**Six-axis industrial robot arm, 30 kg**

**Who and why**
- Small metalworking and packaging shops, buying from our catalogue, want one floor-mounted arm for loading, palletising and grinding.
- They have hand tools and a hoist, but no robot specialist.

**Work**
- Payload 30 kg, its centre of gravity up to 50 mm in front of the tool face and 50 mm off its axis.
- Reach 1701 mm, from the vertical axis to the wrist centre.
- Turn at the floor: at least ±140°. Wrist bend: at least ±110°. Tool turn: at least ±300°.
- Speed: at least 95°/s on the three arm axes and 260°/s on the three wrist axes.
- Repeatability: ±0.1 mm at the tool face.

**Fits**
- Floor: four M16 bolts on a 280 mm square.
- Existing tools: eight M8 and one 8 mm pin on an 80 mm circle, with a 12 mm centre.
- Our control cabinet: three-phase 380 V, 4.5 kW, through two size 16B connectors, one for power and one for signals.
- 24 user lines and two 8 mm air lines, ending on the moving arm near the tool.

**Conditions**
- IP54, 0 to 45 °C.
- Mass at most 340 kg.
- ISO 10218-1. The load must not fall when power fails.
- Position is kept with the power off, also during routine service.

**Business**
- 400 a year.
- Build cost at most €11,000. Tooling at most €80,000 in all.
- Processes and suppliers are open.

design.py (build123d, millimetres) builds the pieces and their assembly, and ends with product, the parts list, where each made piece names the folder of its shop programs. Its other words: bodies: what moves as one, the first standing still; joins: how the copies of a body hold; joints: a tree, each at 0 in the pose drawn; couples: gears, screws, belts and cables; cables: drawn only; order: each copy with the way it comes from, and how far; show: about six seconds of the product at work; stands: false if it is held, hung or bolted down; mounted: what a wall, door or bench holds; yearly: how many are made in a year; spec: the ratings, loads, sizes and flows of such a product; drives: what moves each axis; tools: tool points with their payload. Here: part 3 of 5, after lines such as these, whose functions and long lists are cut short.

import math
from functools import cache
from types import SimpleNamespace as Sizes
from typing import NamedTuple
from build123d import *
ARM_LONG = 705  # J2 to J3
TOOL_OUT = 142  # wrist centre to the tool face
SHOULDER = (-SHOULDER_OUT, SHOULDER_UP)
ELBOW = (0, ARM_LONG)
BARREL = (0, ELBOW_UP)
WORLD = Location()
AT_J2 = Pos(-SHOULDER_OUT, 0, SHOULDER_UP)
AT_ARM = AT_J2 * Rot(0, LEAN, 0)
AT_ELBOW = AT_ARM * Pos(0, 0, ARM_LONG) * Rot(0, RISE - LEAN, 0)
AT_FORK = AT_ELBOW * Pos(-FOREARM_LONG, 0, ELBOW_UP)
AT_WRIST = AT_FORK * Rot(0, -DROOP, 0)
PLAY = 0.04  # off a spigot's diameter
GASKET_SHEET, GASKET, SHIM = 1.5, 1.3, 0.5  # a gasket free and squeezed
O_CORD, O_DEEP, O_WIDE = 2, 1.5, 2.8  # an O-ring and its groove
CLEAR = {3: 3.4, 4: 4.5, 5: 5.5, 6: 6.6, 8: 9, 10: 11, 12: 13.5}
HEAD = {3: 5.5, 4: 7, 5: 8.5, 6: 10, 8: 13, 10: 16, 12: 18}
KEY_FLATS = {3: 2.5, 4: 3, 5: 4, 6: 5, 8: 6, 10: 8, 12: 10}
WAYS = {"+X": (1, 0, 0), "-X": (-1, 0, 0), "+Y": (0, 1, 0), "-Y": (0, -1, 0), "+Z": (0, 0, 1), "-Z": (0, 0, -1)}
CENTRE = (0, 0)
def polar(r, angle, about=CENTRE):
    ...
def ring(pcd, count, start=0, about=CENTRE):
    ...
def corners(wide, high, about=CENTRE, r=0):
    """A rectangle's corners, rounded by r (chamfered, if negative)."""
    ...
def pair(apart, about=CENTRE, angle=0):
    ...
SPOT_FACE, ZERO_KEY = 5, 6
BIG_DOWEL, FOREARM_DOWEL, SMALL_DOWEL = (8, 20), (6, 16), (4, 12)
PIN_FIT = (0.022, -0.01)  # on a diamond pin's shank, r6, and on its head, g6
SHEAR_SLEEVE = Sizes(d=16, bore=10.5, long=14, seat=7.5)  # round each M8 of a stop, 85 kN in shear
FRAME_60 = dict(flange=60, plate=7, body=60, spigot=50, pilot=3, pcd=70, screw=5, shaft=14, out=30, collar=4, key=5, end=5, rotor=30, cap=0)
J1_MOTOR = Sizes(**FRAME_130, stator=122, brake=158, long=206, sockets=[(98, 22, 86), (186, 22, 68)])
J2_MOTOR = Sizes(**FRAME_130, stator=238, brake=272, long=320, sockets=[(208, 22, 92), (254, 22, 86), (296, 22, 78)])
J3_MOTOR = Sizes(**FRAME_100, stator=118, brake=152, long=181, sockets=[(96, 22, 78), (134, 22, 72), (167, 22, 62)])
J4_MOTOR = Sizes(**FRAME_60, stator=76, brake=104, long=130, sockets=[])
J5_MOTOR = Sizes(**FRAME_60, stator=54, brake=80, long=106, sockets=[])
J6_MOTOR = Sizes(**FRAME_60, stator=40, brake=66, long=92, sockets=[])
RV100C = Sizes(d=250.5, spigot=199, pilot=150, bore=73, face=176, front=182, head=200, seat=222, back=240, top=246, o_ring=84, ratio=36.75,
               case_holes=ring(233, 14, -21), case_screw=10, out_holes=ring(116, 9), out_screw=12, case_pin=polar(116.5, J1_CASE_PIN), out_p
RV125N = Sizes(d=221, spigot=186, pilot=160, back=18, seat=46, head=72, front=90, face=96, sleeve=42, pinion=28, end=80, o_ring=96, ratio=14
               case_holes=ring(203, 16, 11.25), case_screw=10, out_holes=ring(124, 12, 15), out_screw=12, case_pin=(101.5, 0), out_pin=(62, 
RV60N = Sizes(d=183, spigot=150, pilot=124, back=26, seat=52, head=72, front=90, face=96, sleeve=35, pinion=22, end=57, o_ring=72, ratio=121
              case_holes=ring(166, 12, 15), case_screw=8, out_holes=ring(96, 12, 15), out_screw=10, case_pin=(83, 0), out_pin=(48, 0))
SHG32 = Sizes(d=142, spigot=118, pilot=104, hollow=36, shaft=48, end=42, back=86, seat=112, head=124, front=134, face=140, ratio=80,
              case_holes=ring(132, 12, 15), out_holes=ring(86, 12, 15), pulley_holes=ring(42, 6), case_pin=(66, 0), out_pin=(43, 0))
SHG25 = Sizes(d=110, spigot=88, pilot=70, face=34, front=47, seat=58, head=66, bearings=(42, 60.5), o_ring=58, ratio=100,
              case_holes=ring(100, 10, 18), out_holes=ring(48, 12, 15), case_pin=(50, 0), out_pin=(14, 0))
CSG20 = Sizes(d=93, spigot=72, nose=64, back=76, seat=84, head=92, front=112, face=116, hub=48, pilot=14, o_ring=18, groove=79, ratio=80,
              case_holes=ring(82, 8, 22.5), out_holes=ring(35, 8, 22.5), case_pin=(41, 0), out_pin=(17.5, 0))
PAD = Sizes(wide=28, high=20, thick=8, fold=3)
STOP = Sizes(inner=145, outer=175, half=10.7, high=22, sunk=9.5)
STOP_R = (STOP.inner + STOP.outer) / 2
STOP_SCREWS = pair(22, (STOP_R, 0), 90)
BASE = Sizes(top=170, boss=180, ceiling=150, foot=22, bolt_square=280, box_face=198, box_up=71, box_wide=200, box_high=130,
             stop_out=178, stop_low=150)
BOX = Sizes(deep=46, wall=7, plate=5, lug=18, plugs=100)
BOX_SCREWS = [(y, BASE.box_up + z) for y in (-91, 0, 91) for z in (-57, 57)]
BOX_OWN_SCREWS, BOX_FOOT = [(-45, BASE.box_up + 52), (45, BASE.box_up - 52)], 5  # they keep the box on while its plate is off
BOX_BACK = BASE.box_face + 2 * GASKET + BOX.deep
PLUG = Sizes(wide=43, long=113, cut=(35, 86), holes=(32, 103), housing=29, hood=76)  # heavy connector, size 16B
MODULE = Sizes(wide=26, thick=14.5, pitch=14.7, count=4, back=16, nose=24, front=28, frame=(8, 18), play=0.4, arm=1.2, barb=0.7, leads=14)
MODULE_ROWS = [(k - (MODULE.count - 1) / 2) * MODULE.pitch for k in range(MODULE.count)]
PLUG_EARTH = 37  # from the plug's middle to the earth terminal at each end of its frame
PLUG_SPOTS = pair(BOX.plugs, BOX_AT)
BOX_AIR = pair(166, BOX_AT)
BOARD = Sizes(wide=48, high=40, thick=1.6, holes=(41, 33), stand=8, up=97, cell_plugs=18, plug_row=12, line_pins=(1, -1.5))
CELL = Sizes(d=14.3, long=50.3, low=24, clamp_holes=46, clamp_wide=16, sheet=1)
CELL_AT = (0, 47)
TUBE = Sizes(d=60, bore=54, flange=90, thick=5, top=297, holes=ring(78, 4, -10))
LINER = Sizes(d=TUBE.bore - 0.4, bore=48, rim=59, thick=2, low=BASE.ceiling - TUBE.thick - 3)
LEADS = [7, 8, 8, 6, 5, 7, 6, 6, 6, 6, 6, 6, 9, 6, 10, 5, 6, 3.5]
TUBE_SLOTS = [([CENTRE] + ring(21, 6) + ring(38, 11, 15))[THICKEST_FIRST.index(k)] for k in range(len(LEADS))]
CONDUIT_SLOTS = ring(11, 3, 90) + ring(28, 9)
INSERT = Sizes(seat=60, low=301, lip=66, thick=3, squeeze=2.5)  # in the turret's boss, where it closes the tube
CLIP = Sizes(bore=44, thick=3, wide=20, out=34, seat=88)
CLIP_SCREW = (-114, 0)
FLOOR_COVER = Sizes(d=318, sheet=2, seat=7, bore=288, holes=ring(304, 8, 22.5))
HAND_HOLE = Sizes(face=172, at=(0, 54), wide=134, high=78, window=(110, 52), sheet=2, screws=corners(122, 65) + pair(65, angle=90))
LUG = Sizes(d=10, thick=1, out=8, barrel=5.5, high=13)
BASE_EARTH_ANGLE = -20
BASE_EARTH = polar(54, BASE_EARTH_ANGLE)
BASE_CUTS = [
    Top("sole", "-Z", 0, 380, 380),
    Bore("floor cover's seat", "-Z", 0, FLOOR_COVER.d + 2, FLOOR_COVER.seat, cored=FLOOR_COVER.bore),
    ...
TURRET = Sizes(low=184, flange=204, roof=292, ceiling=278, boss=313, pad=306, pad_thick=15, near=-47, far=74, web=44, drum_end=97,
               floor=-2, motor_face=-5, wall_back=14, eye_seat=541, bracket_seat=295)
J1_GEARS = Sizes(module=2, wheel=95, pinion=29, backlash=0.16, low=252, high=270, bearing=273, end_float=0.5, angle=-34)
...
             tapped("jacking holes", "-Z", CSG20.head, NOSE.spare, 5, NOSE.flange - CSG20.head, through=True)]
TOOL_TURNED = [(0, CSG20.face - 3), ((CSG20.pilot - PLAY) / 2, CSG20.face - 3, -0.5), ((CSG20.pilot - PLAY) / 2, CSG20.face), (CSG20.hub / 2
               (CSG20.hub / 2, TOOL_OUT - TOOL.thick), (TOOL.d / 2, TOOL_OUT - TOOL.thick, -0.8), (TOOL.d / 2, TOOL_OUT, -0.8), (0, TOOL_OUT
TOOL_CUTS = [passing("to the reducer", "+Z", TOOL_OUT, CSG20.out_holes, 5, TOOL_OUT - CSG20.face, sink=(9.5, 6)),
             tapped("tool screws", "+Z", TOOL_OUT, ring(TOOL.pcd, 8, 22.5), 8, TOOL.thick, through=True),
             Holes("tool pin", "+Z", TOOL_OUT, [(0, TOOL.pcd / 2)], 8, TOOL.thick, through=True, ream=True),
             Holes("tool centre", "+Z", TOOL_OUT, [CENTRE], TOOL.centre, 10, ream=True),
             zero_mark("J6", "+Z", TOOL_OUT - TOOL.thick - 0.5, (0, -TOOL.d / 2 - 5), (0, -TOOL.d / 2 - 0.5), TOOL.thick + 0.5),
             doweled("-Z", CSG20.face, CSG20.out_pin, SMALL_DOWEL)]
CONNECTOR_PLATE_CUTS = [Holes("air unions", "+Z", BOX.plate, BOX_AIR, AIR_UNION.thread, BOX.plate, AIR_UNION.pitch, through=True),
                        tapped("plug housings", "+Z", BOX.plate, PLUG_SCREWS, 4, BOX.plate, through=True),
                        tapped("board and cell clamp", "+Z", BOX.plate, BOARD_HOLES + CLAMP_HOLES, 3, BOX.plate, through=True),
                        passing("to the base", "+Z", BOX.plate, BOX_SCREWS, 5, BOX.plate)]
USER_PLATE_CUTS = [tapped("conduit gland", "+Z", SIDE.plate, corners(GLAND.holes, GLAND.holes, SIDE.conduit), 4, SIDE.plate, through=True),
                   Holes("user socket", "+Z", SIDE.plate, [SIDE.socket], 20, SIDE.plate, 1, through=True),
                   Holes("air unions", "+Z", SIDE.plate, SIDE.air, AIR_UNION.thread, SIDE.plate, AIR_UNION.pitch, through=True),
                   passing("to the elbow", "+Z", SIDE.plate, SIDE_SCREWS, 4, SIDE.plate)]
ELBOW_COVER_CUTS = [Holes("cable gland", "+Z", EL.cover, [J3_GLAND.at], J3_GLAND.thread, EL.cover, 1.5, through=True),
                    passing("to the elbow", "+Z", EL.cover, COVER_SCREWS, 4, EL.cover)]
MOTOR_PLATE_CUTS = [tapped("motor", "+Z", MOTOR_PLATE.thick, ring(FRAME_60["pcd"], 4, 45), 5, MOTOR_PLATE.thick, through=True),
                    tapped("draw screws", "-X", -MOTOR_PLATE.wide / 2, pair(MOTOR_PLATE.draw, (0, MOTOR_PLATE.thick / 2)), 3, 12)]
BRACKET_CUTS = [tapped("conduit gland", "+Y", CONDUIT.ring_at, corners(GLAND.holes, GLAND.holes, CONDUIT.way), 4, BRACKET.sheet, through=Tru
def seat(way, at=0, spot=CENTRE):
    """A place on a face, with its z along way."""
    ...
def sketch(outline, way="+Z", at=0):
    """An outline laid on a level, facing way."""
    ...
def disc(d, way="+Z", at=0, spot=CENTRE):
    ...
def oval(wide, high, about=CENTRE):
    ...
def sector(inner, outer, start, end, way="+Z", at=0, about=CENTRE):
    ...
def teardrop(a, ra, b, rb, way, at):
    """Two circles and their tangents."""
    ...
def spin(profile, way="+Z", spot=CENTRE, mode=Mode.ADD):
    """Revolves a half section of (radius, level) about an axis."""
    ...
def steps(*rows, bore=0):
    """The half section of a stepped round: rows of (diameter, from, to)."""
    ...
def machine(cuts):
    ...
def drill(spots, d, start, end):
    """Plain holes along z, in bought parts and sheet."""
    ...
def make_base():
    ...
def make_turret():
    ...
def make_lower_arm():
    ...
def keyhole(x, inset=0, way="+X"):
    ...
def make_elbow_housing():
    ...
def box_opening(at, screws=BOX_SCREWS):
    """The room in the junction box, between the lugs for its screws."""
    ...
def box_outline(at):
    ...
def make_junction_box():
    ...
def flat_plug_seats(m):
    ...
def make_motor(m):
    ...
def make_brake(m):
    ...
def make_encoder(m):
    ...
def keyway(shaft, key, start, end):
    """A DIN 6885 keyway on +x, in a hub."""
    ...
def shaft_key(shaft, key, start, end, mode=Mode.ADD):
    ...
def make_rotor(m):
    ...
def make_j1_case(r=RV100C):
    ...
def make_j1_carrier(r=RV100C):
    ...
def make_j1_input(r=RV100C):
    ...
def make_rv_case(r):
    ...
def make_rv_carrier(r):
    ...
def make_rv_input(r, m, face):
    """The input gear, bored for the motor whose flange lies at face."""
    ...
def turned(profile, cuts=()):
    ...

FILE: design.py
def half_gap(module, teeth, backlash, r):
    """Half the angle of the gap between two 20 degree involute teeth, at radius r."""
    pitch, involute = module * teeth / 2, lambda a: math.tan(a) - a
    base = pitch * math.cos(math.radians(20))
    return math.pi / 2 / teeth + backlash / 2 / pitch - involute(math.radians(20)) + involute(math.acos(min(base / r, 1)))


def gap_flank(module, teeth, backlash):
    """Radii and half angles up one flank, from the root to past the tip."""
    pitch = module * teeth / 2
    root = pitch - 1.25 * module
    start = max(pitch * math.cos(math.radians(20)), root + 0.2 * module)
    return [(r, half_gap(module, teeth, backlash, r)) for r in (root, *(start + (pitch + 1.2 * module - start) * k / 4 for k in range(5)))]


def gap_face(right, left):
    return Face(Wire([Edge.make_line(left[0], right[0]), Edge.make_line(right[0], right[1]), Edge.make_spline(right[1:]), Edge.make_line(right[-1], left[-1]),
                      Edge.make_spline(left[:0:-1]), Edge.make_line(left[1], left[0])]))


def spur_teeth(teeth, start, end):
    """Cuts the gaps of a J1 gear, with a tooth on +x."""
    flank = gap_flank(J1_GEARS.module, teeth, J1_GEARS.backlash / 2)
    gap = gap_face(*([Vector(*polar(r, side * math.degrees(a)), start) for r, a in flank] for side in (1, -1)))
    extrude([gap.rotate(Axis.Z, 360 * (k + 0.5) / teeth) for k in range(teeth)], end - start, dir=WAYS["+Z"], mode=Mode.SUBTRACT)


def make_centre_gear():
    with BuildPart() as gear:
        spin(WHEEL_TURNED)
        machine(WHEEL_CUTS)
        spur_teeth(J1_GEARS.wheel, J1_GEARS.low, J1_GEARS.high)
    return gear.part


def make_j1_pinion():
    with BuildPart() as pinion:
        spin(PINION_TURNED)
        keyway(J1_MOTOR.shaft, J1_MOTOR.key, PINION.end, PINION.top)
        spur_teeth(J1_GEARS.pinion, PINION.end, PINION.teeth_top)
    return pinion.part


def mitre_flank(side):
    """One flank of a mitre gear's gap where it meets the back cone; its lines run to the apex."""
    flank = gap_flank(MITRE.module, MITRE.teeth * 2 ** 0.5, MITRE.backlash / 2)
    return [Vector(*polar(r / 2 ** 0.5, side * math.degrees(a) * 2 ** 0.5), 2 * MITRE_R - r / 2 ** 0.5) for r, a in flank]


def make_mitre_gear():
    pitch_line = Vector(1, 0, 1).normalized()
    ends = []
    for cone in (MITRE_CONE - MITRE.face - 1.5, MITRE_CONE + 1):
        end = gap_face(*([p * (cone / p.dot(pitch_line)) for p in mitre_flank(side)] for side in (1, -1)))
        ends.append(end.fillet_2d(MITRE.root * cone / MITRE_CONE, end.vertices().sort_by(Axis.X)[:2]).outer_wire())
    gap = Solid.make_loft(ends, ruled=True)
    with BuildPart() as gear:
        spin(MITRE_BLANK)
        keyway(MITRE.bore, MITRE.key, MITRE.front, MITRE.back)
        with PolarLocations(0, MITRE.teeth):
            add(gap, mode=Mode.SUBTRACT)
    return gear.part


def make_bevel_shaft():
    with BuildPart() as shaft:
        spin(BEVEL_TURNED)
        machine(BEVEL_CUTS)
        for key in (BEVEL_KEY, MITRE_KEY):
            shaft_key(*key, Mode.SUBTRACT)
    return shaft.part


def groove_form(pulley):
    """Half of a groove on +x: the centres of its bottom and of its tip, where these arcs meet, and where the tip runs into the rim."""
    bottom, tip, apart = pulley.d / 2 - GROOVE.deep + GROOVE.bottom, pulley.d / 2 - GROOVE.tip, GROOVE.bottom + GROOVE.tip
    angle = math.degrees(math.acos((bottom ** 2 + tip ** 2 - apart ** 2) / (2 * bottom * tip)))
    centres = Vector(bottom, 0), Vector(*polar(tip, angle))
    return *centres, centres[0] + (centres[1] - centres[0]) * (GROOVE.bottom / apart), Vector(*polar(pulley.d / 2, angle))


def belt_grooves(pulley, start):
    bottom, _, meet, rim = groove_form(pulley)
    other = lambda p: Vector(p.X, -p.Y)
    with BuildSketch(Plane.XY.offset(start), mode=Mode.PRIVATE) as grooves:
        with BuildLine():
            floor = ThreePointArc(other(meet), bottom - (GROOVE.bottom, 0), meet)
            TangentArc(meet, rim, tangent=floor % 1)
            TangentArc(other(meet), other(rim), tangent=-(floor % 0))
            Polyline(rim, rim + (1, 0), other(rim) + (1, 0), other(rim))
        make_face()
    extrude([grooves.sketch.face().rotate(Axis.Z, 360 * k / pulley.teeth) for k in range(pulley.teeth)], pulley.long - start, dir=WAYS["+Z"], mode=Mode.SUBTRACT)


def make_pulley():
    with BuildPart() as pulley:
        spin(PULLEY_TURNED)
        keyway(WRIST_SHAFT, WRIST_KEY, 0, PULLEY.long)
        belt_grooves(PULLEY, TEETH_FROM)
    return pulley.part


def make_j4_pulley():
    with BuildPart() as pulley:
        spin(J4_PULLEY_TURNED)
        machine(J4_PULLEY_CUTS)
        belt_grooves(J4_PULLEY, J4_TEETH_FROM)
    return pulley.part


def make_cable_tube():
    return turned(TUBE_TURNED, TUBE_CUTS)


def make_tube_liner():
    return turned(LINER_TURNED)


def make_bearing_carrier():
    return turned(CARRIER_TURNED, CARRIER_CUTS)


def make_j4_flange():
    return turned(J4_FLANGE_TURNED, J4_FLANGE_CUTS)


def make_cable_sleeve():
    return turned(SLEEVE_TURNED, SLEEVE_CUTS)


def make_pulley_spacer():
    with BuildPart() as spacer:
        spin(PULLEY_SPACER_TURNED)
        keyway(WRIST_SHAFT, WRIST_KEY, 0, PULLEY.spacer)
    return spacer.part


def make_bearing_spacer():
    return turned(BEARING_SPACER_TURNED)

def make_wrist_trunnion():
    with BuildPart() as trunnion:
        spin(TRUNNION_TURNED)
        spin(steps((WRIST.room, *TRUNNION_GROOVE[1:]), bore=TRUNNION_GROOVE[0]), mode=Mode.SUBTRACT)
        machine(TRUNNION_CUTS)
    return trunnion.part


def make_bearing_housing():
    return turned(HOUSING_TURNED, HOUSING_CUTS)


def make_retaining_ring():
    return turned(NOSE_TURNED, NOSE_CUTS)


def make_tool_flange():
    return turned(TOOL_TURNED, TOOL_CUTS)


def plate(outline, thick, holes=(), cuts=()):
    """A flat piece: holes are (diameter, spots) or faces."""
    with BuildPart() as piece:
        extrude(outline, thick, dir=WAYS["+Z"])
        for hole in holes:
            if isinstance(hole, Face):
                extrude(hole, thick, dir=WAYS["+Z"], mode=Mode.SUBTRACT)
            else:
                drill(hole[1], hole[0], 0, thick)
        machine(cuts)
    return piece.part


TENSIONER_OUTLINE = corners(TENSIONER.long, TENSIONER.wide, r=-0.5)
J3_PLATE_OUTLINE = corners(J3_PLATE.wide, J3_PLATE.wide, r=9)


def make_j3_motor_plate():
    with BuildPart() as adapter:
        extrude(sketch(J3_PLATE_OUTLINE, at=-J3_PLATE.pilot), J3_PLATE.thick + J3_PLATE.pilot)
        machine(J3_PLATE_CUTS)
    return adapter.part


def stop_outline(stop, start, end, pads):
    """A sector whose ends are set back by the thickness of their pads."""
    backs = [Rot(0, 0, a) * sketch(corners(2 * stop.outer, 2 * pad, (stop.outer, 0))) for a, pad in zip((start, end), pads) if pad]
    return (sector(stop.inner, stop.outer, start, end) - backs).face()


STOP_SECTOR = (STOP, -STOP.half, STOP.half, (PAD.thick, PAD.thick))
J3_BUFFER_SECTOR = (J3_STOP, J3_STOP.front - J3_BUFFER_TURN, J3_STOP.middle - J3_BUFFER_TURN, (PAD.fold, 0))
J3_BLOCK_SECTOR = (J3_STOP, J3_STOP.middle, J3_STOP.rear, (0, PAD.thick))  # it butts on the buffer, whose sleeves take its load too


def make_stop_block():
    return plate(stop_outline(*STOP_SECTOR), STOP.high, cuts=STOP_CUTS)


def make_tension_block():
    return plate(sketch(TENSIONER_OUTLINE), TENSIONER.high, cuts=TENSIONER_CUTS)


def make_j3_stop_block():
    return plate(stop_outline(*J3_BLOCK_SECTOR), STOP.high, cuts=J3_BLOCK_CUTS)


def make_j3_buffer():
    return plate(stop_outline(*J3_BUFFER_SECTOR), STOP.high, cuts=J3_BUFFER_CUTS)


def make_j5_stop_block():
    return plate(sketch(J5_STOP_OUTLINE), PAD.wide, cuts=J5_STOP_CUTS)


def make_pad(thick):
    with BuildPart() as pad:
        extrude(sketch(corners(PAD.wide, PAD.high, r=2)), thick, taper=1)
    return pad.part


def make_stop_pad():
    return make_pad(PAD.thick)


def make_fold_pad():
    return make_pad(PAD.fold)


# ================================================================ Sheet pieces
def make_floor_cover():
    return plate(disc(FLOOR_COVER.d), FLOOR_COVER.sheet, [(CLEAR[4], FLOOR_COVER.holes)])


def make_floor_gasket():
    return plate(disc(FLOOR_COVER.d), GASKET_SHEET, [(FLOOR_COVER.bore + 2, [CENTRE]), (CLEAR[4], FLOOR_COVER.holes)])


def make_hand_hole_cover():
    return plate(sketch(corners(HAND_HOLE.wide, HAND_HOLE.high, r=6)), HAND_HOLE.sheet, [(CLEAR[4], HAND_HOLE.screws)])


def make_hand_hole_gasket():
    return plate(sketch(corners(HAND_HOLE.wide, HAND_HOLE.high, r=6)), GASKET_SHEET, [sketch(corners(*HAND_HOLE.window, r=10)), (CLEAR[4], HAND_HOLE.screws)])


def make_pulley_cap():
    return plate(disc(PULLEY.flange), PULLEY.cap, [(CLEAR[5], [CENTRE])])


def make_connector_plate(cuts=CONNECTOR_PLATE_CUTS):
    return plate(box_outline(0), BOX.plate, [sketch(corners(*PLUG.cut, spot, 2)) for spot in PLUG_SPOTS], cuts)


def make_box_gasket():
    return plate(box_outline(0), GASKET_SHEET, [box_opening(0, BOX_SCREWS + BOX_OWN_SCREWS), (CLEAR[5], BOX_SCREWS + BOX_OWN_SCREWS)])


def make_user_plate(cuts=USER_PLATE_CUTS):
    return plate(sketch(corners(SIDE.wide, SIDE.high, SIDE.at, 6)), SIDE.plate, [(GLAND.bore, [SIDE.conduit])], cuts)


def make_user_gasket():
    return plate(sketch(corners(SIDE.wide, SIDE.high, SIDE.at, 6)), GASKET_SHEET, [(CLEAR[4], SIDE_SCREWS), sketch(corners(*SIDE.window, SIDE.at, 10))])


def make_elbow_cover(cuts=ELBOW_COVER_CUTS):
    return plate(keyhole(0, 0, "+Z"), EL.cover, cuts=cuts)


def make_elbow_gasket():
    return plate(keyhole(0, 0, "+Z"), GASKET_SHEET, [keyhole(0, EL.wall, "+Z"), (CLEAR[4], COVER_SCREWS)])


def make_cover_gasket():
    band = [sketch(oval(FORK.long + 2 * r, 2 * r, FORK_AT)) for r in (COVER.r, FORK.bay + 1)]
    return plate(band[0], GASKET_SHEET, [band[1], (CLEAR[4], COVER_HOLES)])


def make_motor_plate(cuts=MOTOR_PLATE_CUTS):
    slots = [sketch(oval(CLEAR[5] + MOTOR_PLATE.travel, CLEAR[5], spot)) for spot in corners(*MOTOR_PLATE.slots)]
    return plate(sketch(corners(MOTOR_PLATE.wide, MOTOR_PLATE.long, r=4)), MOTOR_PLATE.thick, [*slots, (FRAME_60["spigot"] + 0.5, [CENTRE])], cuts)


def make_trunnion_shim():
    return plate(disc(CARTRIDGE.trunnion_flange), SHIM, [(WRIST.room + 0.6, [CENTRE]), (CLEAR[4], CARTRIDGE.trunnion_holes)])


def make_housing_shim():
    return plate(disc(CARTRIDGE.flange), SHIM, [(CARTRIDGE.body + 0.6, [CENTRE]), (CLEAR[4], CARTRIDGE.holes)])


def make_conduit_bracket():
    x, z = CONDUIT.way
    low, t, back, half = TURRET.bracket_seat, BRACKET.sheet, CONDUIT.ring_at, BRACKET.wide / 2
    with BuildPart() as bracket:
        extrude(sketch([(BRACKET.toe, low), (back, low, 2 * t), (back, z + half), (back - t, z + half), (back - t, low + t, t), (BRACKET.toe, low + t)], "+X", x - half), BRACKET.wide)
        fillet(bracket.edges().filter_by(Axis.Y).group_by(Axis.Z)[-1], BRACKET.round)
        drill(BRACKET.holes, CLEAR[8], low, low + t)
        extrude(disc(GLAND.bore, "-Y", back, CONDUIT.way), t, mode=Mode.SUBTRACT)
        machine(BRACKET_CUTS)
    return bracket.part


def hat(long, inside, high, sheet, top_r, foot_r, wide, holes, size):
    """A strap with two feet, bent over what it holds."""
    right = [(long / 2, 0), (long / 2, sheet), (inside / 2 + sheet, sheet, foot_r), (inside / 2 + sheet, high + sheet, top_r + sheet)]
    under = [(inside / 2, high, top_r), (inside / 2, 0, foot_r + sheet)]
    mirrored = [(-u, *rest) for u, *rest in reversed(under + right)]
    with BuildPart() as strap:
        extrude(sketch(under + right + mirrored, "+Y"), wide / 2, both=True)
        drill(pair(holes), CLEAR[size], 0, sheet)
    return strap.part


SADDLE_HAT = (SADDLE.long, CONDUIT.d + 0.6, CONDUIT.d - SADDLE.grip, SADDLE.sheet, CONDUIT.d / 2 + 0.3, SADDLE.sheet, SADDLE.wide, SADDLE.holes, 6)
CLAMP_HAT = (CELL.clamp_holes + 9, 2 * CELL.d + 1.4, CELL.d + 1.5, CELL.sheet, 4, CELL.sheet, CELL.clamp_wide, CELL.clamp_holes, 3)


def make_conduit_saddle():
    return hat(*SADDLE_HAT)


def make_cell_clamp():
    return hat(*CLAMP_HAT)


def make_cell_pad():
    return plate(sketch(corners(2 * CELL.d, 40, r=2)), 2)


def make_battery_board():
    return plate(sketch(corners(BOARD.wide, BOARD.high, r=2)), BOARD.thick, [(3.2, corners(*BOARD.holes))])


# ================================================================ Bought parts
@cache
def make_screw(size, long):
    """ISO 4762 cap screw."""
    with BuildPart() as screw:
        spin([(0, -long), (size / 2, -long, -min(0.12 * size, 0.6)), (size / 2, 0), (HEAD[size] / 2, 0), (HEAD[size] / 2, size, -size / 10), (0, size)])
        extrude(sketch(ring(KEY_FLATS[size] / math.cos(math.pi / 6), 6), at=0.45 * size), size, mode=Mode.SUBTRACT)
    return screw.part


def make_button_screw(size, long):
    """ISO 7380 button head screw."""
    with BuildPart() as screw:
        spin([(0, -long), (size / 2, -long, -0.12 * size), (size / 2, 0), (0.95 * size, 0), (0.95 * size, 0.1 * size), (0.76 * size, 0.38 * size, 4), (0.38 * size, 0.55 * size), (0, 0.55 * size)])
        extrude(sketch(ring(0.6 * size / math.cos(math.pi / 6), 6), at=0.15 * size), size, mode=Mode.SUBTRACT)
    return screw.part


def make_set_screw(size, long):
    """ISO 4026 set screw, threaded from end to end."""
    with BuildPart() as screw:
        spin([(0, -long), (size / 2, -long, -0.12 * size), (size / 2, 0), (0, 0)])
        extrude(sketch(ring(0.5 * size / math.cos(math.pi / 6), 6)), -0.6 * size, mode=Mode.SUBTRACT)
    return screw.part


def make_diamond_pin(d, long):
    """Its head bears only across the radius of its joint, so it clocks without fighting the pilot."""
    shank, head = (d + PIN_FIT[0]) / 2, (d + PIN_FIT[1]) / 2
    with BuildPart() as pin:
        spin([(0, 0), (shank, 0, -d / 10), (shank, long / 2), (head, long / 2), (head, long, -d / 10), (0, long)])
        reliefs = [[(side * u * d, v * d) for u, v in ((0.35, 0), (0.1, 0.55), (0.6, 0.55), (0.6, -0.55), (0.1, -0.55))] for side in (-1, 1)]
        extrude([sketch(relief, at=long / 2) for relief in reliefs], long / 2, mode=Mode.SUBTRACT)
    return pin.part


def make_shear_sleeve(s=SHEAR_SLEEVE):
    with BuildPart() as sleeve:
        spin([(s.bore / 2, -s.long / 2), (s.d / 2, -s.long / 2, -1), (s.d / 2, s.long / 2, -1), (s.bore / 2, s.long / 2)])
        extrude(sketch(corners(s.d, 2, (s.d / 2, 0))), s.long, both=True, mode=Mode.SUBTRACT)
    return sleeve.part


def make_bearing_ring(bearing, outer):
    """The row of balls is a rib on the inner ring, which runs in the outer ring's groove."""
    bore, d, wide = bearing
    land, balls = (bore + share * (d - bore) + 0.1 * outer for share in (0.32, 0.7))
    near, far = (wide / 2 + side * (wide / 4 + 0.02 * outer) for side in (-1, 1))
    return turned(steps((land, 0, near), (balls, near, far), (land, far, wide), bore=d if outer else bore))


def make_lip_seal(bore, d, wide):
    """DIN 3760 A; its rubber rim is 0.2 over the bore that it is pressed into."""
    rim = min(2, (d - bore) / 8)
    return turned([(bore / 2, 1.5), (bore / 2 + 1, 0), (d / 2 + 0.1, 0), (d / 2 + 0.1, wide), (d / 2 - rim, wide), (d / 2 - rim, 2), (bore / 2 + 2.5, 2), (bore / 2 + 2, wide - 1),
                   (bore / 2, wide - 2)])


def make_o_ring(bore):
    with BuildPart() as cord:
        Torus((bore + O_CORD) / 2, O_CORD / 2)
    return cord.part


def make_belt(centres, far_d):
    """A 5M belt as it lies on the pulleys' tips, from the motor's at the origin toward -x."""
    inner, outer = (teardrop((-centres, 0), far_d / 2 + more, CENTRE, PULLEY.d / 2 + more, "+Z", 0) for more in (0.01, BELT.thick))
    return plate(outer, BELT.wide, [inner])


def make_key(sizes):
    with BuildPart() as key:
        shaft_key(*sizes)
    return key.part


def make_grease_plug():
    with BuildPart() as plug:
        spin([(0, -8), (5, -8, -0.6), (5, 0), (7, 0), (7, 3, -0.4), (0, 3)])
        extrude(sketch(ring(5.77, 6), at=-2), 5, mode=Mode.SUBTRACT)
    return plug.part


def make_lifting_eye():
    with BuildPart() as eye:
        spin([(0, -20.5), (6, -20.5, -0.8), (6, 0), (15, 0), (15, 5), (9, 10), (0, 10)])
        revolve(disc(12, at=28, spot=(21, 0)), Axis((0, 0, 28), (0, 1, 0)))
    return eye.part


def make_plug_housing():
    """Bulkhead housing with its module frame, two earth terminals and two locking levers."""
    with BuildPart() as housing:
        extrude(sketch(corners(PLUG.wide, PLUG.long, r=4)), 5)
        extrude(sketch(corners(PLUG.wide - 2, 94, r=5)), PLUG.housing)
        extrude([sketch(corners(16, 9, spot, 2)) for spot in pair(2 * PLUG_EARTH, angle=90)], -MODULE.back)
        for side in (-1, 1):
            lever = [(side * v, z, 2) for v, z in ((14, 7), (44, 7), (48, 20), (36, 26), (30, 42), (18, 42), (22, 24))]
            for x in (-PLUG.wide / 2 - 2.2, PLUG.wide / 2 + 0.2):
                extrude(sketch(lever, "+X", x), 2)
            extrude(disc(9, "+X", -PLUG.wide / 2 - 3.5, (side * 24, 14)), PLUG.wide + 7)
        drill(corners(*PLUG.holes), CLEAR[4], 0, 5)
        long = MODULE.count * MODULE.pitch + MODULE.play
        for wide, start, end in ((MODULE.wide, 0, MODULE.frame[0]), (MODULE.nose, *MODULE.frame), (MODULE.wide, MODULE.frame[1], PLUG.housing)):
            extrude(sketch(corners(wide + MODULE.play, long), at=start), end - start, mode=Mode.SUBTRACT)
    return housing.part


def make_plug_module(m=MODULE):
    """Its shoulders stop on the frame, and a latch on each side springs out behind it."""
    nose, catch = m.nose / 2, m.frame[1] + 0.1
    half = [(m.wide / 2, -m.back), (m.wide / 2, m.frame[0]), (nose, m.frame[0]), (nose, catch), (nose + m.barb, catch), (nose + m.barb, catch + 1), (nose - 0.4, catch + 5),
            (nose - m.arm, catch + 5), (nose - m.arm, m.frame[0]), (nose - 2 * m.arm, m.frame[0]), (nose - 2 * m.arm, m.front, -0.8)]
    with BuildPart() as module:
        extrude(sketch(half + [(-u, *rest) for u, *rest in reversed(half)], "+Y"), m.thick / 2, both=True)
    return module.part


def make_plug_hood():
    with BuildPart() as hood:
        extrude(sketch([(-47, 0), (47, 0), (47, 14), (41, 46, 60), (26, PLUG.hood, 3), (-26, PLUG.hood, 3), (-41, 46, 60), (-47, 14)], "+X"), PLUG.wide / 2, both=True)
        drill([CENTRE], 29, PLUG.hood - 12, PLUG.hood)
    return hood.part


def make_conduit_gland():
    with BuildPart() as gland:
        extrude(sketch(corners(GLAND.flange, GLAND.flange, r=6)), GLAND.thick)
        spin([(0, 0), (GLAND.d / 2, 0), (GLAND.d / 2, 14), (GLAND.d / 2 - 1.5, 14), (GLAND.d / 2 - 1.5, GLAND.long, -1), (0, GLAND.long)])
        drill([CENTRE], GLAND.bore, 0, GLAND.insert)
        drill([CENTRE], CONDUIT.d + 1, GLAND.insert, GLAND.long)
        drill(corners(GLAND.holes, GLAND.holes), CLEAR[4], 0, GLAND.thick)
    return gland.part


def make_fitting(thread, flats, long, bore, inside, holes=()):
    """A socket, union or cable gland that screws into a plate."""
    with BuildPart() as fitting:
        spin([(0, -inside), (thread / 2, -inside, -0.5), (thread / 2, 0), (flats / 2 - 1, 0), (flats / 2 - 1, long, -1), (0, long)])
        extrude(sketch(ring(flats / math.cos(math.pi / 6), 6, 30)), 4)
        drill([CENTRE], bore, -inside if bore < 10 else 6, long)
        for d, spot in holes:
            drill([spot], d, -inside, long)
    return fitting.part


def make_insert(profile, slots):
    """A sealing insert, slit to each lead's hole; it is drawn free, before its seat squeezes it onto the leads."""
    with BuildPart() as insert:
        spin(profile)
        extrude([disc(d, spot=spot) for d, spot in zip(LEADS, slots)], profile[-1][1], mode=Mode.SUBTRACT)
    return insert.part


def make_harness_insert():
    r, long = (INSERT.seat + INSERT.squeeze) / 2, TURRET.boss - INSERT.low
    return make_insert([(0, 0), (r, 0, -2), (r, long), (INSERT.lip / 2, long), (INSERT.lip / 2, long + INSERT.thick, -1.5), (0, long + INSERT.thick)], TUBE_SLOTS)


def make_conduit_insert():
    r = GLAND.bore / 2 + 0.8
    return make_insert([(0, 0), (r, 0, -1.5), (r, GLAND.insert, -1.5), (0, GLAND.insert)], CONDUIT_SLOTS)


def make_harness_clip(c=CLIP):
    """DIN 3016 clip; its tab lies on z = 0, and the bundle runs along y."""
    r = c.bore / 2 + c.thick
    with BuildPart() as clip:
        extrude(disc(2 * r, "+Y", 0, (c.out, r)), c.wide / 2, both=True)
        extrude(sketch(corners(c.out + 9, c.wide, ((c.out - 9) / 2, 0))), 2)
        extrude(disc(c.bore, "+Y", 0, (c.out, r)), c.wide / 2, both=True, mode=Mode.SUBTRACT)
        drill([CENTRE], CLEAR[6], 0, 2)
    return clip.part


def make_wrist_link(w=WRIST_LINK):
    """A mated plug and socket, with their latch and the socket's foot."""
    with BuildPart() as link:
        extrude(sketch(corners(w.wide, w.high, r=2)), w.half, both=True)
        extrude(sketch(corners(10, 4, (0, w.high / 2 + 1), 1)), 9, both=True)
        extrude(sketch(corners(w.wide, w.drop, (0, -w.drop / 2), 2), at=-w.half), w.foot)
        drill(w.holes, CLEAR[4], -w.half, w.foot - w.half)
    return link.part


def make_earth_lug():
    with BuildPart() as lug:
        extrude(teardrop(CENTRE, LUG.d / 2, (LUG.out, 0), LUG.barrel / 2 + 0.5, "+Z", 0), LUG.thick)
        extrude(disc(LUG.barrel, spot=(LUG.out, 0)), LUG.high)
        drill([CENTRE], 5.3, 0, LUG.thick)
    return lug.part


def make_sleeve_limiter():
    return turned(steps((SLEEVE.limiter - PLAY, 0, SLEEVE.thick), bore=CLEAR[4]))


def make_cell():
    return turned([(0, 0), (CELL.d / 2, 0, -0.4), (CELL.d / 2, CELL.long - 1.2, -0.4), (2.55, CELL.long - 1.2), (2.55, CELL.long), (0, CELL.long)])


# ================================================================ Where things stand
FLIP = Rot(180, 0, 0)
SQUEEZED = Pos(0, 0, (GASKET - GASKET_SHEET) / 2)
ON_FLOOR = seat("-Z", FLOOR_COVER.seat)
ON_HAND_HOLE = seat("-X", -HAND_HOLE.face, HAND_HOLE.at)
ON_CLIP = seat("-Z", CLIP.seat, CLIP_SCREW)
ON_NECK = seat("+X", BASE.box_face + GASKET)
ON_BOX = seat("+X", BOX_BACK)
OFF_BOX = seat("-X", BOX_BACK)
ON_GEAR = Rot(0, 0, J1_GEARS.angle)
ON_PINION = Pos(*J1_MOTOR_AT) * ON_GEAR
ON_J2, ON_J2_OUT = AT_J2 * seat("+Y"), AT_ARM * seat("+Y")
ON_J3, ON_J3_OUT = AT_ELBOW * seat("+Y"), AT_ARM * seat("+Y", 0, ELBOW)
ON_J3_PLATE = AT_ELBOW * seat("-Y", EL.plate_seat)
ON_J3_STOP = AT_ARM * seat("-Y", ARM.seat, ELBOW)
ON_J3_BUFFER = ON_J3_STOP * Rot(0, 0, J3_BUFFER_TURN)
ON_J4 = AT_ELBOW * seat("-X", 0, BARREL)
ON_J4_PULLEY = ON_J4 * Pos(0, 0, SHG32.end + J4_PULLEY.pilot) * FLIP
ON_J5, ON_J5_OUT = AT_FORK * seat("+Y"), AT_WRIST * seat("+Y")
ON_TRUNNION = AT_WRIST * seat("-Y")
ON_J6 = AT_WRIST * seat("-X")
ON_BEVELS = [ON_TRUNNION, ON_J6 * Rot(0, 0, 180 / MITRE.teeth)]
ON_CARRIER = AT_FORK * seat("-Y")
ON_J5_STOP = AT_FORK * seat("-Y", PAD.wide / 2)
USER_FACE = EL.side + GASKET + SIDE.plate
COVER_FACE = EL.back + GASKET + EL.cover
MOTORS = {"J1": (J1_MOTOR, seat("+Z", TURRET.pad, J1_MOTOR_AT)), "J2": (J2_MOTOR, AT_J2 * seat("-Y", TURRET.motor_face)), "J3": (J3_MOTOR, AT_ELBOW * seat("-Y", J3_FACE)),
          "J4": (J4_MOTOR, AT_ELBOW * seat("+X", J4_FACE, J4_MOTOR_AT)), "J5": (J5_MOTOR, AT_FORK * seat("-Y", FORK.motor_face, (BELT.j5, 0))),
          "J6": (J6_MOTOR, AT_FORK * seat("+Y", -FORK.motor_face, (BELT.j6, 0)))}
AT = {axis: place for axis, (_, place) in MOTORS.items()}
SHAFTS = [AT[axis] * FLIP for axis in ("J4", "J5", "J6")]  # z runs out along the shaft
MOTOR_PLATES = [SHAFTS[0] * Rot(0, 0, 90), *SHAFTS[1:]]
PULLEY_UP = FRAME_60["collar"] + PULLEY.spacer
PULLEYS = [*(shaft * Pos(0, 0, PULLEY_UP) for shaft in SHAFTS), ON_J5 * Pos(0, 0, BEVEL.seat), ON_TRUNNION * Pos(0, 0, BEVEL.seat)]
PULLEY_BODIES = ["J4 rotor", "J5 rotor", "J6 rotor", "J5 input", "J6 cross shaft"]
CAPS = {axis: AT[axis] * Rot(0, 0, turn) for axis, turn in (("J4", 0), ("J5", -90), ("J6", 90))}  # encoder caps, turned so that their plugs have room


def pad_on(block, angle, side, spot, back=PAD.thick):
    """A pad whose back lies behind the ray at angle; it looks anticlockwise or (side -1) clockwise."""
    return block * Rot(0, 0, angle) * seat("+Y" if side > 0 else "-Y", -side * back, spot)


STOP_BLOCKS = [seat("-Z", TURRET.low), *(seat("+Y", J2_STOP_SEAT, SHOULDER) * Rot(0, 0, -a) for a in J2_STOPS)]
STOP_PADS = [*(pad_on(STOP_BLOCKS[k], side * STOP.half, side, (STOP_R, STOP.high / 2)) for k, side in ((0, 1), (0, -1), (1, 1), (2, -1))),
             pad_on(ON_J3_STOP, J3_STOP.rear, 1, (J3_STOP_R, STOP.high / 2)),
             *(pad_on(ON_J5_STOP, side * J5_STOP.angle, side, (J5_STOP.station, PAD.wide / 2), WRIST.nose + PAD.thick) * Rot(0, 0, 90) for side in (1, -1))]
FOLD_PAD = pad_on(ON_J3_STOP, J3_STOP.front, -1, (J3_STOP_R, STOP.high / 2), PAD.fold)
SHEAR_SLEEVES = [*(("turret", block * Pos(*spot)) for block in STOP_BLOCKS for spot in STOP_SCREWS), *(("lower arm", ON_J3_BUFFER * Pos(*spot)) for spot in J3_BUFFER_SCREWS)]
SADDLES = [AT_ARM * seat("+Y", SADDLE.seat, (0, z)) for z in SADDLE.stations]
TENSION_BLOCKS = [AT_FORK * seat(way, side * FORK.motor_face, (x, z)) * Rot(0, 0, 180 * (side * z > 0)) for way, (x, z) in TENSIONERS for side in [int(way[0] + "1")]]
TENSION_END = TENSIONER.screw_long - TENSIONER.long / 2 - TENSIONER.gap  # from the block's middle; the screw pushes the plate to its slots' ends
COVER_SEATS = [AT_FORK * seat(way, int(way[0] + "1") * FORK.half) for way in WRIST_MOTORS]
CONDUIT_GLANDS = [seat("+Y", CONDUIT.ring_at, CONDUIT.way), AT_ELBOW * seat("+Y", USER_FACE, SIDE.conduit)]
AIR_UNIONS = [ON_BOX * Pos(*spot, BOX.plate) for spot in BOX_AIR] + [AT_ELBOW * seat("+Y", USER_FACE, spot) for spot in SIDE.air]
PLUG_SEATS = [ON_BOX * Pos(*spot, BOX.plate) for spot in PLUG_SPOTS]
MODULE_SEATS = [[place * Pos(0, row) for row in MODULE_ROWS] for place in PLUG_SEATS]
ON_BOARD = seat("-X", BOX_BACK - BOARD.stand, (0, BOARD.up))
ON_CLAMP = seat("-X", BOX_BACK, CELL_AT)
EARTH_LUGS = [("base", seat("-Z", BASE.ceiling, BASE_EARTH) * Rot(0, 0, -BASE_EARTH_ANGLE)), ("lower arm", AT_ARM * seat("+Y", ARM_EARTH.seat, ARM_EARTH.at) * Rot(0, 0, -90))]
# piece: body, place, machining
LINKS = {"Base": ("base", WORLD, BASE_CUTS), "Turret": ("turret", WORLD, TURRET_CUTS), "Lower arm": ("lower arm", AT_ARM, ARM_CUTS),
         "Elbow housing": ("elbow", AT_ELBOW, ELBOW_CUTS), "J4 flange": ("forearm", ON_J4, J4_FLANGE_CUTS), "Wrist fork": ("forearm", AT_FORK, FORK_CUTS),
         "Wrist body": ("wrist", AT_WRIST, WRIST_CUTS), "Tool flange": ("flange", ON_J6, TOOL_CUTS)}
GREASE_PLUGS = [(body, frame * seat(cut.way, cut.at, cut.spots[0]) * Pos(0, 0, -SPOT_FACE)) for body, frame, cuts in LINKS.values() for cut in cuts if cut.name == "grease plug"]
# name: size, and the piece and place of each
DOWELS = {name: (size, [(piece, frame * seat(cut.way, cut.at, cut.spots[0]) * Pos(0, 0, -size[1] / 2) * Rot(0, 0, cut.turn))
                        for piece, (_, frame, cuts) in LINKS.items() for cut in cuts if cut.name == "dowel" and cut.d == size[0]])
          for name, size in (("Main axis diamond pin", BIG_DOWEL), ("Forearm diamond pin", FOREARM_DOWEL), ("Wrist axis diamond pin", SMALL_DOWEL))}

# name: body, bore, middle plane
O_RINGS = {"Cable tube O-ring": ("base", TUBE.d, Pos(0, 0, BASE.ceiling + O_DEEP / 2)),
           "J1 carrier O-ring": ("base", RV100C.o_ring, Pos(0, 0, RV100C.face + O_DEEP / 2)),
           "J1 case O-ring": ("turret", RV100C.spigot + 5, Pos(0, 0, RV100C.seat - O_DEEP / 2)),
           "J1 motor O-ring": ("turret", J1_MOTOR.spigot + 4, AT["J1"] * Pos(0, 0, O_DEEP / 2)),
           "J2 motor O-ring": ("turret", J2_MOTOR.spigot + 4, AT["J2"] * Pos(0, 0, O_DEEP / 2)),
           "J2 case O-ring": ("turret", RV125N.spigot, ON_J2 * Pos(0, 0, RV125N.seat + O_DEEP / 2)),
           "J2 carrier O-ring": ("lower arm", RV125N.o_ring, ON_J2_OUT * Pos(0, 0, RV125N.face - O_DEEP / 2)),
           "J3 case O-ring": ("elbow", RV60N.spigot, ON_J3 * Pos(0, 0, RV60N.seat + O_DEEP / 2)),
           "J3 plate O-ring": ("elbow", J3_PLATE.spigot, ON_J3 * Pos(0, 0, EL.plate_seat + O_DEEP / 2)),
           "J3 carrier O-ring": ("lower arm", RV60N.o_ring, ON_J3_OUT * Pos(0, 0, RV60N.face - O_DEEP / 2)),
           "J5 output O-ring": ("wrist", SHG25.o_ring, ON_J5_OUT * Pos(0, 0, SHG25.face + O_DEEP / 2)),
           "Trunnion O-ring": ("wrist", TRUNNION_GROOVE[0], ON_TRUNNION * Pos(0, 0, CARTRIDGE.groove)),
           "J6 case O-ring": ("wrist", CSG20.spigot - round(2 * O_DEEP), ON_J6 * Pos(0, 0, CSG20.groove)),
           "J6 output O-ring": ("flange", CSG20.o_ring, ON_J6 * Pos(0, 0, CSG20.face - O_DEEP / 2))}


def socket_place(axis, k, turn=0):
    z, _, high = MOTORS[axis][0].sockets[k]
    return AT[axis] * seat("-Y", -high, (0, z)) * Rot(0, 0, turn)


ANGLED_PLUGS = [socket_place("J1", 0, 222), socket_place("J1", 1, 222), socket_place("J2", 0)]
STRAIGHT_PLUGS = [socket_place(axis, k) for axis, k in (("J2", 1), ("J2", 2), ("J3", 0), ("J3", 1), ("J3", 2))]
SMALL_PLUGS = [cap * place for axis, cap in CAPS.items() for place in flat_plug_seats(MOTORS[axis][0])]


def spot_in(frame, *p):
    return [round(v, 3) for v in (frame * Pos(*p)).position]


def way_in(frame, *d):
    return [round(v, 6) for v in ((frame * Pos(*(d or (0, 0, 1)))).position - frame.position).normalized()]


def lead(body, frame, *rows):
    """Points of a cable or a bundle, from rows of (place, heading) in a frame."""
    return [[body, spot_in(frame, *p), way_in(frame, *d)] for p, d in rows]


def route(across, *legs):
    """A bundle's sections, each a body and a plane; the plane is carried along without twist."""
    sections, across, last = [], Vector(across), Vector(legs[0][0][2])
    for body, p, d in (row for leg in legs for row in leg):
        d = Vector(d)
        if last.cross(d).length > 1e-5:
            across = across.rotate(Axis((0, 0, 0), last.cross(d)), last.get_angle(d))
        across, last = (across - d * across.dot(d)).normalized(), d
        sections.append((body, Plane(tuple(p), across, d)))
    return sections


# The bundles' ways
UP, OUT, BACK = (0, 0, 1), (0, 1, 0), (1, 0, 0)
IN, AHEAD = (0, -1, 0), (-1, 0, 0)
# Only the clip in the base and the insert in the turret hold the harness, so J1 twists a loose 520 mm of it, 310 degrees a metre.
# The slack before the clip lets the connector plate be drawn out to change the cells
UP_J1 = route(UP, lead("base", WORLD, ((142, 0, 68), AHEAD), ((70, -66, 62), (-0.7, -0.7, 0)), ((-10, -92, 62), (-1, 0.15, 0))),
              lead("base", ON_CLIP, ((CLIP.out, 0, CLIP.bore / 2 + CLIP.thick), IN)),
              lead("base", WORLD, ((0, 84, 58), BACK), ((60, 25, 55), (-0.1, -1, 0.1)), ((0, 0, LINER.low - 2), UP)),
              lead("turret", WORLD, *(((0, 0, z), UP) for z in (INSERT.low, TURRET.boss + INSERT.thick))))
# One highly flexible conduit runs from the turret through the arm to the elbow. Its loops, 660 and 820 long, keep a radius of two diameters over J2's and J3's ranges
SADDLE_UP = SADDLE.seat + (CONDUIT.d - SADDLE.grip) / 2
UNDER_SADDLES = [((0, SADDLE_UP, z + side * SADDLE.wide / 2), UP) for z in SADDLE.stations for side in (-1, 1)]
ON_ARM_TIP = AT_ARM * Pos(0, 0, ARM_LONG)
TO_ELBOW = route((0, 0, -1), lead("turret", WORLD, ((CONDUIT.window_at[0], 60, CONDUIT.window_at[1]), OUT)),
                 lead("turret", CONDUIT_GLANDS[0], *(((0, 0, z), UP) for z in (-BRACKET.sheet, GLAND.insert, GLAND.long))),
                 lead("turret", AT_ARM, ((231, 284, -26), (-0.3, 0.85, -0.45)), ((177, 348, -75), (-0.8, 0.4, -0.5)), ((91, 355, -110), (-0.95, -0.25, -0.2)),
                      ((10, 310, -109), (-0.7, -0.7, 0.25))),
                 lead("lower arm", AT_ARM, ((-31, 235, -67), (-0.1, -0.8, 0.6)), ((-18, 174, 9), (0.35, -0.4, 0.85)), *UNDER_SADDLES[:2], ((0, 146, 370), UP), *UNDER_SADDLES[2:]),
                 lead("lower arm", ON_ARM_TIP, ((40, 165, 27), (0.75, 0.1, 0.65)), ((132, 184, 60), (0.9, 0.4, 0.05))),
                 lead("elbow", ON_ARM_TIP, ((205, 249, 81), (0.45, 0.75, 0.5)), ((215, 319, 152), (-0.25, 0.5, 0.8)), ((160, 342, 232), (-0.75, -0.1, 0.65)),
                      ((78, 302, 271), (-0.75, -0.65, 0.05)), ((24, 221, 247), (-0.2, -0.85, -0.45))),
                 lead("elbow", CONDUIT_GLANDS[1], *(((0, 0, z), (0, 0, -1)) for z in (GLAND.long, GLAND.insert, -10))))
TO_J3_MOTOR = route(OUT, lead("elbow", AT_ELBOW, ((36, 50, 172), (0.3, -0.35, -0.9)), ((62, 14, 120), (0.6, -0.75, -0.25)),
                              *(((x, *J3_GLAND.at), BACK) for x in (COVER_FACE - J3_GLAND.inside, COVER_FACE, COVER_FACE + J3_GLAND.long))))
TO_LINK = route(UP, lead("elbow", AT_ELBOW, ((62, 56, 190), (0.85, -0.2, -0.5)), ((108, 28, 160), (0.1, -0.9, -0.3)), ((WRIST_LINK.at + WRIST_LINK.half, *BARREL), AHEAD)))
THROUGH_J4 = route(OUT, lead("elbow", AT_ELBOW, ((WRIST_LINK.at - WRIST_LINK.half, *BARREL), AHEAD)), lead("forearm", AT_ELBOW, ((-J4_FLANGE.face - 12, *BARREL), AHEAD)),
                   lead("forearm", AT_FORK, ((FORK.back - 25, 0, 0), AHEAD)))
CONDUIT_INSERTS = [TO_ELBOW[2][1].location * Pos(0, 0, -GLAND.insert), TO_ELBOW[-2][1].location]


def at_holes(body, frames, way, at, spots):
    """The places of screws whose heads bear on a level and look toward way."""
    return [(body, frame * seat(way, at, spot)) for frame in (frames if isinstance(frames, list) else [frames]) for spot in spots]


def motor_screws(axis, body):
    m, place = MOTORS[axis]
    return at_holes(body, place, "+Z", m.plate, ring(m.pcd, 4, 45))


# name: size, length, places. Cap screws are grade 12.9, the others 10.9.
# All go in with medium thread-locker, which also seals the through holes and the heads of the input screws.
# In or on aluminium they are tightened as grade 8.8: M5 to 5.5 N m and 7 kN, M6 to 9.5 N m and 10 kN
SCREWS = {
    "J1 carrier screw": (12, 45, at_holes("base", WORLD, "-Z", BASE.ceiling, RV100C.out_holes)),
    "J1 case screw": (10, 35, at_holes("turret", WORLD, "-Z", RV100C.head, RV100C.case_holes)),
    "Cable tube screw": (5, 12, at_holes("base", WORLD, "-Z", BASE.ceiling - TUBE.thick, TUBE.holes)),
    "Harness clip screw": (6, 12, at_holes("base", ON_CLIP, "+Z", 2, [CENTRE])),
    "Floor cover screw": (4, 10, at_holes("base", ON_FLOOR, "+Z", GASKET + FLOOR_COVER.sheet, FLOOR_COVER.holes)),
    "Hand hole screw": (4, 10, at_holes("base", ON_HAND_HOLE, "+Z", GASKET + HAND_HOLE.sheet, HAND_HOLE.screws)),
    "Centre gear screw": (5, 16, at_holes("centre gear", ON_GEAR, "+Z", J1_GEARS.high - 7, GEAR_HOLES)),
    "Thread-locked pinion screw": (6, 16, at_holes("J1 rotor", ON_PINION, "-Z", PINION.end - PINION.washer[1], [CENTRE])),
    "J1 motor screw": (8, 22, motor_screws("J1", "turret")),
    "Junction box screw": (5, 60, at_holes("base", ON_BOX, "+Z", BOX.plate, BOX_SCREWS)),
    "Box retaining screw": (5, 14, at_holes("base", ON_NECK, "+Z", BOX_FOOT, BOX_OWN_SCREWS)),
    "Plug housing screw": (4, 10, at_holes("base", PLUG_SEATS, "+Z", 5, corners(*PLUG.holes))),
    "Board screw": (3, 14, at_holes("base", ON_BOARD, "+Z", BOARD.thick, corners(*BOARD.holes))),
    "Cell clamp screw": (3, 5, at_holes("base", ON_CLAMP, "+Z", CELL.sheet, pair(CELL.clamp_holes))),
    "Earth screw": (5, 8, [(body, place * Pos(0, 0, LUG.thick)) for body, place in EARTH_LUGS]),
    "Stop screw": (8, 30, [(body, place * Pos(0, 0, STOP.high - STOP.sunk)) for body, place in SHEAR_SLEEVES]),
    "Thread-locked bracket screw": (8, 16, at_holes("turret", WORLD, "+Z", TURRET.bracket_seat + BRACKET.sheet, BRACKET.holes)),
    "Turret gland screw": (4, 10, at_holes("turret", CONDUIT_GLANDS[0], "+Z", GLAND.thick, corners(GLAND.holes, GLAND.holes))),
    "J2 case screw": (10, 40, at_holes("turret", ON_J2, "+Z", RV125N.head, RV125N.case_holes)),
    "J2 motor screw": (8, 22, motor_screws("J2", "turret")),
    "J2 input screw": (6, 40, at_holes("J2 rotor", ON_J2, "+Z", RV125N.end, [CENTRE])),
    "J2 hub screw": (12, 45, at_holes("lower arm", ON_J2_OUT, "+Z", ARM.floor, RV125N.out_holes)),
    "J3 hub screw": (10, 45, at_holes("lower arm", ON_J3_OUT, "+Z", ARM.floor, RV60N.out_holes)),
    "J3 stop screw": (6, 20, at_holes("lower arm", ON_J3_STOP, "+Z", STOP.high - J3_STOP.sunk, J3_BLOCK_SCREWS)),
    "Saddle screw": (6, 8, at_holes("lower arm", SADDLES, "+Z", SADDLE.sheet, pair(SADDLE.holes))),
    "J3 case screw": (8, 35, at_holes("elbow", ON_J3, "+Z", RV60N.head, RV60N.case_holes)),
    "J3 plate screw": (6, 22, at_holes("elbow", ON_J3_PLATE, "+Z", J3_PLATE.thick, J3_PLATE.holes)),
    "J3 motor screw": (8, 20, motor_screws("J3", "elbow")),
    "J3 input screw": (6, 60, at_holes("J3 rotor", ON_J3, "+Z", RV60N.end, [CENTRE])),
    "J4 case screw": (5, 25, at_holes("elbow", ON_J4, "+Z", SHG32.head, SHG32.case_holes)),
    "J4 pulley screw": (3, 25, at_holes("J4 input", ON_J4_PULLEY, "+Z", J4_PULLEY.long, SHG32.pulley_holes)),
    "J4 motor screw": (5, 12, motor_screws("J4", "elbow")),
    "J4 plate screw": (5, 14, at_holes("elbow", AT_ELBOW, "+X", J4_FACE, J4_PLATE_SCREWS)),
    "J4 draw screw": (3, 25, at_holes("elbow", AT_ELBOW, "+Z", EL.top - J4_DRAW_SUNK, J4_DRAW_SCREWS)),
    "Wrist connector screw": (4, 12, at_holes("elbow", AT_ELBOW, "+X", LINK_SEAT + WRIST_LINK.foot, LINK_SCREWS)),
    "Elbow cover screw": (4, 12, at_holes("elbow", AT_ELBOW, "+X", COVER_FACE, COVER_SCREWS)),
    "User plate screw": (4, 12, at_holes("elbow", AT_ELBOW, "+Y", USER_FACE, SIDE_SCREWS)),
    "Elbow gland screw": (4, 10, at_holes("elbow", CONDUIT_GLANDS[1], "+Z", GLAND.thick, corners(GLAND.holes, GLAND.holes))),
    "J4 flange screw": (6, 20, at_holes("forearm", ON_J4, "+Z", J4_FLANGE.floor - 6.5, SHG32.out_holes)),
    "Sleeve screw": (4, 10, at_holes("forearm", ON_J4, "+Z", J4_FLANGE.floor + SLEEVE.thick, SLEEVE.holes)),
    "Forearm tube screw": (6, 22, at_holes("forearm", ON_J4, "+Z", FT.rear, J4_FLANGE.holes)),
    "Fork screw": (6, 25, at_holes("forearm", ON_J4, "-Z", FT.neck, FT_SCREWS)),
    "J5 case screw": (5, 18, at_holes("forearm", ON_J5, "+Z", SHG25.head, SHG25.case_holes)),
    "J5 output screw": (5, 14, at_holes("wrist", ON_J5_OUT, "-Z", WRIST.floor + 5, SHG25.out_holes)),
    "J5 stop screw": (6, 30, at_holes("forearm", ON_J5_STOP, "-X", J5_STOP_FRONT + J5_STOP.sunk, J5_STOP_CUTS[0].spots)),
    "Bearing carrier screw": (5, 14, at_holes("forearm", ON_CARRIER, "+Z", SHG25.seat + CARRIER.thick, CARRIER.holes)),
    "J5 motor screw": (5, 12, motor_screws("J5", "forearm")),
    "J6 motor screw": (5, 12, motor_screws("J6", "forearm")),
    "J5 plate screw": (5, 14, at_holes("forearm", MOTOR_PLATES[1], "+Z", MOTOR_PLATE.thick, corners(*MOTOR_PLATE.slots))),
    "J6 plate screw": (5, 14, at_holes("forearm", MOTOR_PLATES[2], "+Z", MOTOR_PLATE.thick, corners(*MOTOR_PLATE.slots))),
    "Tension block screw": (4, 16, at_holes("forearm", TENSION_BLOCKS, "+Z", TENSIONER.high, TENSIONER.holes)),
    "Tension screw": (4, TENSIONER.screw_long, [s for block, (way, (_, z)) in zip(TENSION_BLOCKS, TENSIONERS) for turned_round in [int(way[0] + "1") * z > 0]
                                                for s in at_holes("forearm", block, "+X" if turned_round else "-X", TENSION_END * (1 if turned_round else -1), [TENSIONER.screw])]),
    "Thread-locked pulley screw": (5, 12, [s for body, place in zip(PULLEY_BODIES, PULLEYS) for s in at_holes(body, place, "+Z", PULLEY.long + PULLEY.cap, [CENTRE])]),
    "Trunnion screw": (4, 12, at_holes("wrist", ON_TRUNNION, "+Z", CARTRIDGE.trunnion_top, CARTRIDGE.trunnion_holes)),
    "Thread-locked mitre gear screw": (4, 10, [s for body, shaft in zip(("J6 cross shaft", "J6 input"), ON_BEVELS) for s in at_holes(body, shaft, "-Z", MITRE.front - MITRE.washer[1], [CENTRE])]),
    "Bearing housing screw": (4, 14, at_holes("wrist", ON_J6, "+Z", BEVEL.seat, CARTRIDGE.holes)),
    "J6 input screw": (5, 14, at_holes("J6 input", ON_J6, "+Z", BEVEL.end + 5, [CENTRE])),
    "Retaining ring screw": (5, 30, at_holes("wrist", ON_J6, "+Z", NOSE.flange, CSG20.case_holes)),
    "Tool flange screw": (5, 30, at_holes("flange", ON_J6, "+Z", TOOL_OUT - 6, CSG20.out_holes)),
    "Wrist cover screw": (4, 16, at_holes("forearm", COVER_SEATS, "+Z", GASKET + COVER.seat, COVER_HOLES)),
}


def screws(name, make=make_screw):
    size, long, places = SCREWS[name]
    return copies(make(size, long), [place for _, place in places])


def o_ring(name):
    return O_RINGS[name][2] * make_o_ring(O_RINGS[name][1])


def dowels(name):
    size, places = DOWELS[name]
    return copies(make_diamond_pin(*size), [place for _, place in places])


def copies(piece, places):
    return [place * piece for place in places]


if __name__ == "__main__":
    gear_bearings = [Pos(0, 0, RV100C.top - BEARING_6817[2]), Pos(0, 0, J1_GEARS.bearing)]
    bevel_bearings = [shaft * Pos(0, 0, z) for shaft in ON_BEVELS for z in (BEVEL.bearing, BEVEL.far)]
    j5_bearings = [ON_J5 * Pos(0, 0, z) for z in SHG25.bearings]
    assembly = Compound(children=[
        WORLD * make_base(),  # Base-1
        WORLD * make_cable_tube(),  # Cable tube-1
        WORLD * make_tube_liner(),  # Tube liner-1
        UP_J1[-2][1].location * make_harness_insert(),  # Harness insert-1
        ON_CLIP * make_harness_clip(),  # Harness clip-1
        ON_FLOOR * SQUEEZED * make_floor_gasket(),  # Floor gasket-1
        ON_FLOOR * Pos(0, 0, GASKET) * make_floor_cover(),  # Floor cover-1
        ON_HAND_HOLE * SQUEEZED * make_hand_hole_gasket(),  # Hand hole gasket-1
        ON_HAND_HOLE * Pos(0, 0, GASKET) * make_hand_hole_cover(),  # Hand hole cover-1
        *copies(make_earth_lug(), [place for _, place in EARTH_LUGS]),  # Earth lug
        *copies(make_box_gasket(), [seat("+X", x) * SQUEEZED for x in (BASE.box_face, BOX_BACK - GASKET)]),  # Box gasket
        ON_NECK * make_junction_box(),  # Junction box-1
        ON_BOX * make_connector_plate(),  # Connector plate-1
        *copies(make_plug_housing(), PLUG_SEATS),  # Plug housing
        *copies(make_plug_hood(), [place * Pos(0, 0, PLUG.housing) for place in PLUG_SEATS]),  # Plug hood
        *copies(make_plug_module(), MODULE_SEATS[0]),  # Power plug module
        *copies(make_plug_module(), MODULE_SEATS[1]),  # Signal plug module
        ON_BOARD * make_battery_board(),  # Battery board-1
        *copies(turned(steps((6, -BOARD.stand, 0), bore=3.2)), [ON_BOARD * Pos(*spot) for spot in corners(*BOARD.holes)]),  # Board spacer
        ON_CLAMP * make_cell_pad(),  # Cell pad-1
        *copies(make_cell(), [Pos(BOX_BACK - 1.5 - CELL.d / 2, side * (CELL.d / 2 + 0.05), CELL.low) for side in (-1, 1)]),  # Encoder cell
        ON_CLAMP * make_cell_clamp(),  # Cell clamp-1
        WORLD * make_j1_carrier(),  # J1 reducer carrier-1
        WORLD * make_j1_case(),  # J1 reducer case-1
        ON_GEAR * make_j1_input(),  # J1 reducer input-1
        *copies(make_bearing_ring(BEARING_6817, False), gear_bearings),  # Gear bearing inner ring
        *copies(make_bearing_ring(BEARING_6817, True), gear_bearings),  # Gear bearing outer ring
        ON_GEAR * make_centre_gear(),  # Centre gear-1
        Pos(0, 0, GEAR_TOP + 1.5 + TUBE_SEAL[2]) * FLIP * make_lip_seal(*TUBE_SEAL),  # Cable tube seal-1
        WORLD * make_turret(),  # Turret-1
        AT["J1"] * make_motor(J1_MOTOR),  # J1 motor-1
        AT["J1"] * make_brake(J1_MOTOR),  # J1 brake-1
        AT["J1"] * make_encoder(J1_MOTOR),  # J1 encoder-1
        AT["J1"] * ON_GEAR * make_rotor(J1_MOTOR),  # J1 rotor-1
        ON_PINION * make_j1_pinion(),  # J1 pinion-1
        ON_PINION * Pos(0, 0, PINION.end) * turned(steps((PINION.washer[0], -PINION.washer[1], 0), bore=6.4)),  # Pinion washer-1
        *copies(make_stop_block(), STOP_BLOCKS),  # Stop block
        *copies(make_stop_pad(), STOP_PADS),  # Stop pad
        *copies(make_shear_sleeve(), [place for _, place in SHEAR_SLEEVES]),  # Shear sleeve
        seat("+Z", TURRET.eye_seat, EYE_AT) * make_lifting_eye(),  # Lifting eye-1
        WORLD * make_conduit_bracket(),  # Conduit bracket-1
        *copies(make_conduit_gland(), CONDUIT_GLANDS),  # Conduit gland
        *copies(make_conduit_insert(), CONDUIT_INSERTS),  # Conduit insert
        ON_J2 * make_rv_case(RV125N),  # J2 reducer case-1
        ON_J2_OUT * make_rv_carrier(RV125N),  # J2 reducer carrier-1
        ON_J2 * make_rv_input(RV125N, J2_MOTOR, TURRET.motor_face),  # J2 reducer input-1
        ON_J2 * Pos(0, 0, TURRET.motor_face + 8) * make_lip_seal(*J2_SEAL),  # J2 input seal-1
        AT["J2"] * make_motor(J2_MOTOR),  # J2 motor-1
        AT["J2"] * make_brake(J2_MOTOR),  # J2 brake-1
        AT["J2"] * make_encoder(J2_MOTOR),  # J2 encoder-1
        AT["J2"] * make_rotor(J2_MOTOR),  # J2 rotor-1
        AT_ARM * make_lower_arm(),  # Lower arm-1
        *copies(make_conduit_saddle(), SADDLES),  # Conduit saddle
        ON_J3_BUFFER * make_j3_buffer(),  # J3 buffer-1
        FOLD_PAD * make_fold_pad(),  # Fold pad-1
        ON_J3_STOP * make_j3_stop_block(),  # J3 stop block-1
        ON_J3 * make_rv_case(RV60N),  # J3 reducer case-1
        ON_J3_OUT * make_rv_carrier(RV60N),  # J3 reducer carrier-1
        ON_J3 * make_rv_input(RV60N, J3_MOTOR, J3_FACE),  # J3 reducer input-1
        AT_ELBOW * make_elbow_housing(),  # Elbow housing-1
        ON_J3_PLATE * make_j3_motor_plate(),  # J3 motor plate-1
        ON_J3 * Pos(0, 0, J3_FACE + 6) * make_lip_seal(*J3_SEAL),  # J3 input seal-1
        AT["J3"] * make_motor(J3_MOTOR),  # J3 motor-1
        AT["J3"] * make_brake(J3_MOTOR),  # J3 brake-1
